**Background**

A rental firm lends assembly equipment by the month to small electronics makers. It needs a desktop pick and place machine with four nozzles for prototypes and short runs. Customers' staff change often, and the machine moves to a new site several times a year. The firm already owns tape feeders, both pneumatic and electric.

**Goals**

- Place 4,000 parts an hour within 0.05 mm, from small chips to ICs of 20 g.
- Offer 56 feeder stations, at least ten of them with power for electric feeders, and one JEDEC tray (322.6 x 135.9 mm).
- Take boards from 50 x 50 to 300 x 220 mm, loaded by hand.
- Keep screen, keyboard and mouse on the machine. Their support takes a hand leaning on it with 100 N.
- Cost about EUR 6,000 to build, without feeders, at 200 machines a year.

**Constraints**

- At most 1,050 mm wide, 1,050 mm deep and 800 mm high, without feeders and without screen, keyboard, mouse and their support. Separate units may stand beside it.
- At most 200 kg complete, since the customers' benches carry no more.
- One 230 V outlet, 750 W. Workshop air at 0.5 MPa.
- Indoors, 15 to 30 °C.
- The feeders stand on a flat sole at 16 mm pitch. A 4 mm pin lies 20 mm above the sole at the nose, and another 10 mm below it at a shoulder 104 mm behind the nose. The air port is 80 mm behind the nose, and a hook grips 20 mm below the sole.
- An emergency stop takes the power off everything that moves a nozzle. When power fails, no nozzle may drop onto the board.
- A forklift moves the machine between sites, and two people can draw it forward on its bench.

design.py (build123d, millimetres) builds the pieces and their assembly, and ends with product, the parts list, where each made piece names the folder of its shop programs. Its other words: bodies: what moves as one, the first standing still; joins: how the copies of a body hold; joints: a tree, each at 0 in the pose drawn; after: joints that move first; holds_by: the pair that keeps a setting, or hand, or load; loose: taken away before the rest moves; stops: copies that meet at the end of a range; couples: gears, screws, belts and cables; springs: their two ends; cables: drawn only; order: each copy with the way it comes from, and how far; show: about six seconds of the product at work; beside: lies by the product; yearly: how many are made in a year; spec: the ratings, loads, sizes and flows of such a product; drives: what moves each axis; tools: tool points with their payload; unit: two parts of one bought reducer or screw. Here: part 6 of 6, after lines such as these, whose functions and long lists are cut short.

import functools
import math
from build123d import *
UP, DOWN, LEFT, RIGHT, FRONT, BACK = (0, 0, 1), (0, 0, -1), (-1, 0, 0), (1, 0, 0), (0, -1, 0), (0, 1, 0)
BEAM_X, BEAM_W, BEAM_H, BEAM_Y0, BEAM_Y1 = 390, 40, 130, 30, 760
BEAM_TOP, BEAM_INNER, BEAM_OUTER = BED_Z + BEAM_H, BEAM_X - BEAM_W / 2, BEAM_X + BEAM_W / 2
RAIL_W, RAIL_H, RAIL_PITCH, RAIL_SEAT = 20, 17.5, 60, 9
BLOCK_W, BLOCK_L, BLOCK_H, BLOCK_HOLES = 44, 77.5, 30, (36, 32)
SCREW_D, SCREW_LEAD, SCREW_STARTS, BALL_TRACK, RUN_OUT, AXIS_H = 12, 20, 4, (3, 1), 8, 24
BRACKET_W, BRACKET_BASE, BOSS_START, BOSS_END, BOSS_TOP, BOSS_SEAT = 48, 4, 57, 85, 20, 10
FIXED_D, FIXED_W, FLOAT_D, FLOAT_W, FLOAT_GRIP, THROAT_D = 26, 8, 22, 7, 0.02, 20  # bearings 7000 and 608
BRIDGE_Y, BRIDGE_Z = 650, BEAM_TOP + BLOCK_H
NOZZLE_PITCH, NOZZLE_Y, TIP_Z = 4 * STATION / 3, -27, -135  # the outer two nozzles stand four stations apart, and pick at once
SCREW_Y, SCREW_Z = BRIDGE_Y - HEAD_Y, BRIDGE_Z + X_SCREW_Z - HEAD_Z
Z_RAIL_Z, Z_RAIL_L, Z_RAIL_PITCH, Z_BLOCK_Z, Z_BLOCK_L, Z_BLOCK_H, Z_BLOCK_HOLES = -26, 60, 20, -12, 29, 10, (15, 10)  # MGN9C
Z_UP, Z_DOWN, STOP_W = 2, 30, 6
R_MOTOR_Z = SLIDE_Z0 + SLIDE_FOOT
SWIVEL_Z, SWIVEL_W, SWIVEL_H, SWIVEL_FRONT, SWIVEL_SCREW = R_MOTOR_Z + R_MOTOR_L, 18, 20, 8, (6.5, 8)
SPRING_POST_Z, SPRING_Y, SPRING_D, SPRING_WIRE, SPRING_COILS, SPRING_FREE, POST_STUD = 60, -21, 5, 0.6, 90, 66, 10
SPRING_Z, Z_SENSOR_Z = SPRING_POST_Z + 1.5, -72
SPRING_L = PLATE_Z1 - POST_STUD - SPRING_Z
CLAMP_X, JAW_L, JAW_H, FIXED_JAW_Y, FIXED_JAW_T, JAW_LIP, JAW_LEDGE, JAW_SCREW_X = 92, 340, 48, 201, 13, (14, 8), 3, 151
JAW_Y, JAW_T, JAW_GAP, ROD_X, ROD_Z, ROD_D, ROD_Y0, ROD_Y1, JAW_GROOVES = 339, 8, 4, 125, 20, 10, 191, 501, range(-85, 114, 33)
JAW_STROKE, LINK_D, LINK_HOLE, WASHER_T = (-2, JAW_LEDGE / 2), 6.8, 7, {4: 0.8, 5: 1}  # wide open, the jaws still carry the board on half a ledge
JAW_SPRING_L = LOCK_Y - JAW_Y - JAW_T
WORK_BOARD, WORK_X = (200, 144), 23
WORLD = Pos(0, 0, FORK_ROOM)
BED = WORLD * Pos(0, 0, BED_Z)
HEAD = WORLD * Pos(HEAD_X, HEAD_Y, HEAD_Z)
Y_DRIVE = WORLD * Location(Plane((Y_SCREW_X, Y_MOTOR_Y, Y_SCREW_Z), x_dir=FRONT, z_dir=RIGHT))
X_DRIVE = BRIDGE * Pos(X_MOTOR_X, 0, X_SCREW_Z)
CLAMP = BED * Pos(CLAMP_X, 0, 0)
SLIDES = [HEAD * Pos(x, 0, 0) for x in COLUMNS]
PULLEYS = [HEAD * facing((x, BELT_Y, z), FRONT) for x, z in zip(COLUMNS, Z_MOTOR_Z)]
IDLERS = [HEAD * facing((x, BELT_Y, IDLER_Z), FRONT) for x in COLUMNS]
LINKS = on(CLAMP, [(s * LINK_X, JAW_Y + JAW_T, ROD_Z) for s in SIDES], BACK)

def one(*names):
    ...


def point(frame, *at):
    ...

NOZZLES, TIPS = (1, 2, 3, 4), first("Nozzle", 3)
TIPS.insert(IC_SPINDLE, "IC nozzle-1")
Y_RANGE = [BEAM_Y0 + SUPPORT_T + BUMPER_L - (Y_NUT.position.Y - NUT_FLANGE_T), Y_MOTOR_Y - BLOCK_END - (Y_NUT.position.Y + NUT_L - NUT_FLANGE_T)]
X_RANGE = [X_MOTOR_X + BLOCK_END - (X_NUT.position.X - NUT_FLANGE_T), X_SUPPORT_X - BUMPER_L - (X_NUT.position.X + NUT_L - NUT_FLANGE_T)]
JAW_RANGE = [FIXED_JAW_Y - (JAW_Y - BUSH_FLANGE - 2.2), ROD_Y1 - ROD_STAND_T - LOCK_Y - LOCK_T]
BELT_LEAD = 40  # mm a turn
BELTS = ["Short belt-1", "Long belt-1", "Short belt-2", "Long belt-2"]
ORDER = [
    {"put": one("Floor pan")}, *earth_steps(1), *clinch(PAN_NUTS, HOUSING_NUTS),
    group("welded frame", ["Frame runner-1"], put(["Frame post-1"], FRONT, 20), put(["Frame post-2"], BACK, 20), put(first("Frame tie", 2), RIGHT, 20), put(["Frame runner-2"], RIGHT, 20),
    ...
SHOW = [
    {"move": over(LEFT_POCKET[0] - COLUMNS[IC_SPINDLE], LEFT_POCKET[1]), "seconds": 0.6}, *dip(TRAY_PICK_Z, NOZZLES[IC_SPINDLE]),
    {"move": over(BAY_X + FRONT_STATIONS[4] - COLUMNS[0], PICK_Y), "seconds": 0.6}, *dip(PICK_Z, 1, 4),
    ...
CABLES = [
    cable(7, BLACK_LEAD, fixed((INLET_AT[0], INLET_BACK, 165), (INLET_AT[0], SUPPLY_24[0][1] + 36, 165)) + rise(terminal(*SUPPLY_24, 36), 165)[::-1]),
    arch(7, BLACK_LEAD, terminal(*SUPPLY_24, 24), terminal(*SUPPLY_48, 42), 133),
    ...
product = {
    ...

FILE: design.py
    "joints": [
        {"name": "Y", "type": "slide", "on": "frame", "moves": "bridge", "at": point(WORLD, -BEAM_X, BRIDGE_Y, BEAM_TOP + RAIL_H / 2), "axis": BACK, "range": Y_RANGE},
        {"name": "X", "type": "slide", "on": "bridge", "moves": "head", "at": point(HEAD, 0, SCREW_Y, RAIL_H / 2 - BLOCK_H), "axis": RIGHT, "range": X_RANGE},
        *[{"name": f"Z{n}", "type": "slide", "on": "head", "moves": f"slide {n}", "at": point(c, 0, -3, Z_BLOCK_Z), "axis": UP, "range": [-Z_DOWN, Z_UP]} for n, c in zip(NOZZLES, SLIDES)],
        *[{"name": f"R{n}", "type": "hinge", "on": f"slide {n}", "moves": f"nozzle {n}", "at": point(c, 0, NOZZLE_Y, R_MOTOR_Z), "axis": UP, "range": [-180, 180]} for n, c in zip(NOZZLES, SLIDES)],
        {"name": "Y screw", "type": "hinge", "on": "frame", "moves": "Y screw", "at": point(Y_DRIVE, BOSS_END - FIXED_W, 0, 0), "axis": BACK},
        {"name": "X screw", "type": "hinge", "on": "bridge", "moves": "X screw", "at": point(X_DRIVE, BOSS_END - FIXED_W, 0, 0), "axis": RIGHT},
        *[{"name": f"{wheel} {n}", "type": "hinge", "on": "head", "moves": f"{wheel} {n}", "at": point(p, 0, 0, 0), "axis": FRONT} for wheel, places in (("pulley", PULLEYS), ("idler", IDLERS)) for n, p in zip(NOZZLES, places)],
        {"name": "clamp", "type": "slide", "on": "frame", "moves": "clamp", "at": point(CLAMP, ROD_X, JAW_Y, ROD_Z), "axis": BACK, "range": JAW_RANGE, "after": {"board": 10}, "holds_by": ["Thumb screw-2", "Guide rod-2"]},
        {"name": "jaw", "type": "slide", "on": "clamp", "moves": "jaw", "at": point(CLAMP, ROD_X, JAW_Y, ROD_Z), "axis": BACK, "range": JAW_STROKE, "after": {"board": 10}},
        {"name": "board", "type": "slide", "on": "frame", "moves": "board", "at": point(BED, WORK_X, (FIXED_JAW_Y + JAW_Y) / 2, JAW_H), "axis": UP, "range": [0, 10], "loose": True},
    ],
    "stops": [
        *[{"joint": axis, "at": at, "between": [f"{axis} ball nut-1", f"Bumper-{n}"]} for axis, at, n in (("Y", Y_RANGE[0], 2), ("Y", Y_RANGE[1], 1), ("X", X_RANGE[0], 3), ("X", X_RANGE[1], 4))],
        *[{"joint": f"Z{n}", "at": at, "between": [f"Z block-{n}", stop]} for n in NOZZLES for at, stop in ((-Z_DOWN, "Slide stop-1"), (Z_UP, "Slide stop-2"))],
        {"joint": "clamp", "at": JAW_RANGE[0], "between": ["Bush screw-4", "Fixed jaw-1"]}, {"joint": "clamp", "at": JAW_RANGE[1], "between": ["Lock bar-1", "Rod stand-2"]},
        {"joint": "jaw", "at": JAW_STROKE[0], "between": ["Link washer-2", "Lock bar-1"]}, {"joint": "jaw", "at": JAW_STROKE[1], "between": ["Ball bush-2", "Lock bar-1"]},
    ],

    "couples": [
        *[{"follows": f"{axis} screw", "drive": axis, "ratio": -360 / SCREW_LEAD, "between": one(f"{axis} ball screw", f"{axis} ball nut"), "unit": True} for axis in "YX"],
        *[{"follows": f"pulley {n}", "drive": f"Z{n}", "ratio": 360 / BELT_LEAD, "between": [f"Pulley-{n}", f"Slide-{n}"], "belt": belt} for n, belt in zip(NOZZLES, BELTS)],
        *[{"follows": f"idler {n}", "drive": f"pulley {n}", "between": [f"Idler-{n}", f"Pulley-{n}"], "belt": belt} for n, belt in zip(NOZZLES, BELTS)],
    ],
    "drives": [  # a stepper's force falls with its speed: rated holds to about half the top speed
        *[{"joint": axis, "by": [f"Axis motor-{k}", f"Axis motor shaft-{k}"], "rated": 340, "peak": 560, "speed": 800} for k, axis in ((1, "Y"), (2, "X"))],
        *[{"joint": f"Z{n}", "by": [f"Z motor-{n}", f"Z motor shaft-{n}"], "rated": 15, "peak": 26, "speed": 400} for n in NOZZLES],
        *[{"joint": f"R{n}", "by": [f"R motor-{n}", f"Spindle-{n}"], "rated": 0.012, "peak": 0.018, "speed": 1400} for n in NOZZLES],
    ],
    # Every spindle carries 20 g with the 4 mm tip; the 1 mm tips on the other three lift chips of 0.7 g
    "tools": [{"on": tip, "at": point(c, 0, NOZZLE_Y, TIP_Z), "payload_kg": 0.02} for tip, c in zip(TIPS, SLIDES)],
    "springs": [{"copy": f"Slide spring-{n}", "from": ["head", point(c, 0, SPRING_Y, SPRING_Z + SPRING_L)], "to": [f"slide {n}", point(c, 0, SPRING_Y, SPRING_Z)]} for n, c in zip(NOZZLES, SLIDES)]
    + [{"copy": f"Jaw spring-{n}", "from": ["clamp", point(link, 0, 0, JAW_SPRING_L)], "to": ["jaw", point(link, 0, 0, 0)]} for n, link in zip((1, 2), LINKS)],
    "cables": CABLES,
    "beside": one("Pump chassis"),  # the whole pump box stands on the bench, joined by a lead and two tubes
    "order": ORDER,
    "show": SHOW,
    "spec": {
        "grams": 140000,
        "volts": 230,
        "watts": 750,
        "flows": [{"of": "air", "bar": 0.8, "in": point(c, 0, NOZZLE_Y, TIP_Z + 3), "out": point(c, 0, NOZZLE_Y, SWIVEL_Z + SWIVEL_H + 12), "bore": 0.6} for c in SLIDES],  # vacuum, 0.8 bar below the room's air
    },
}
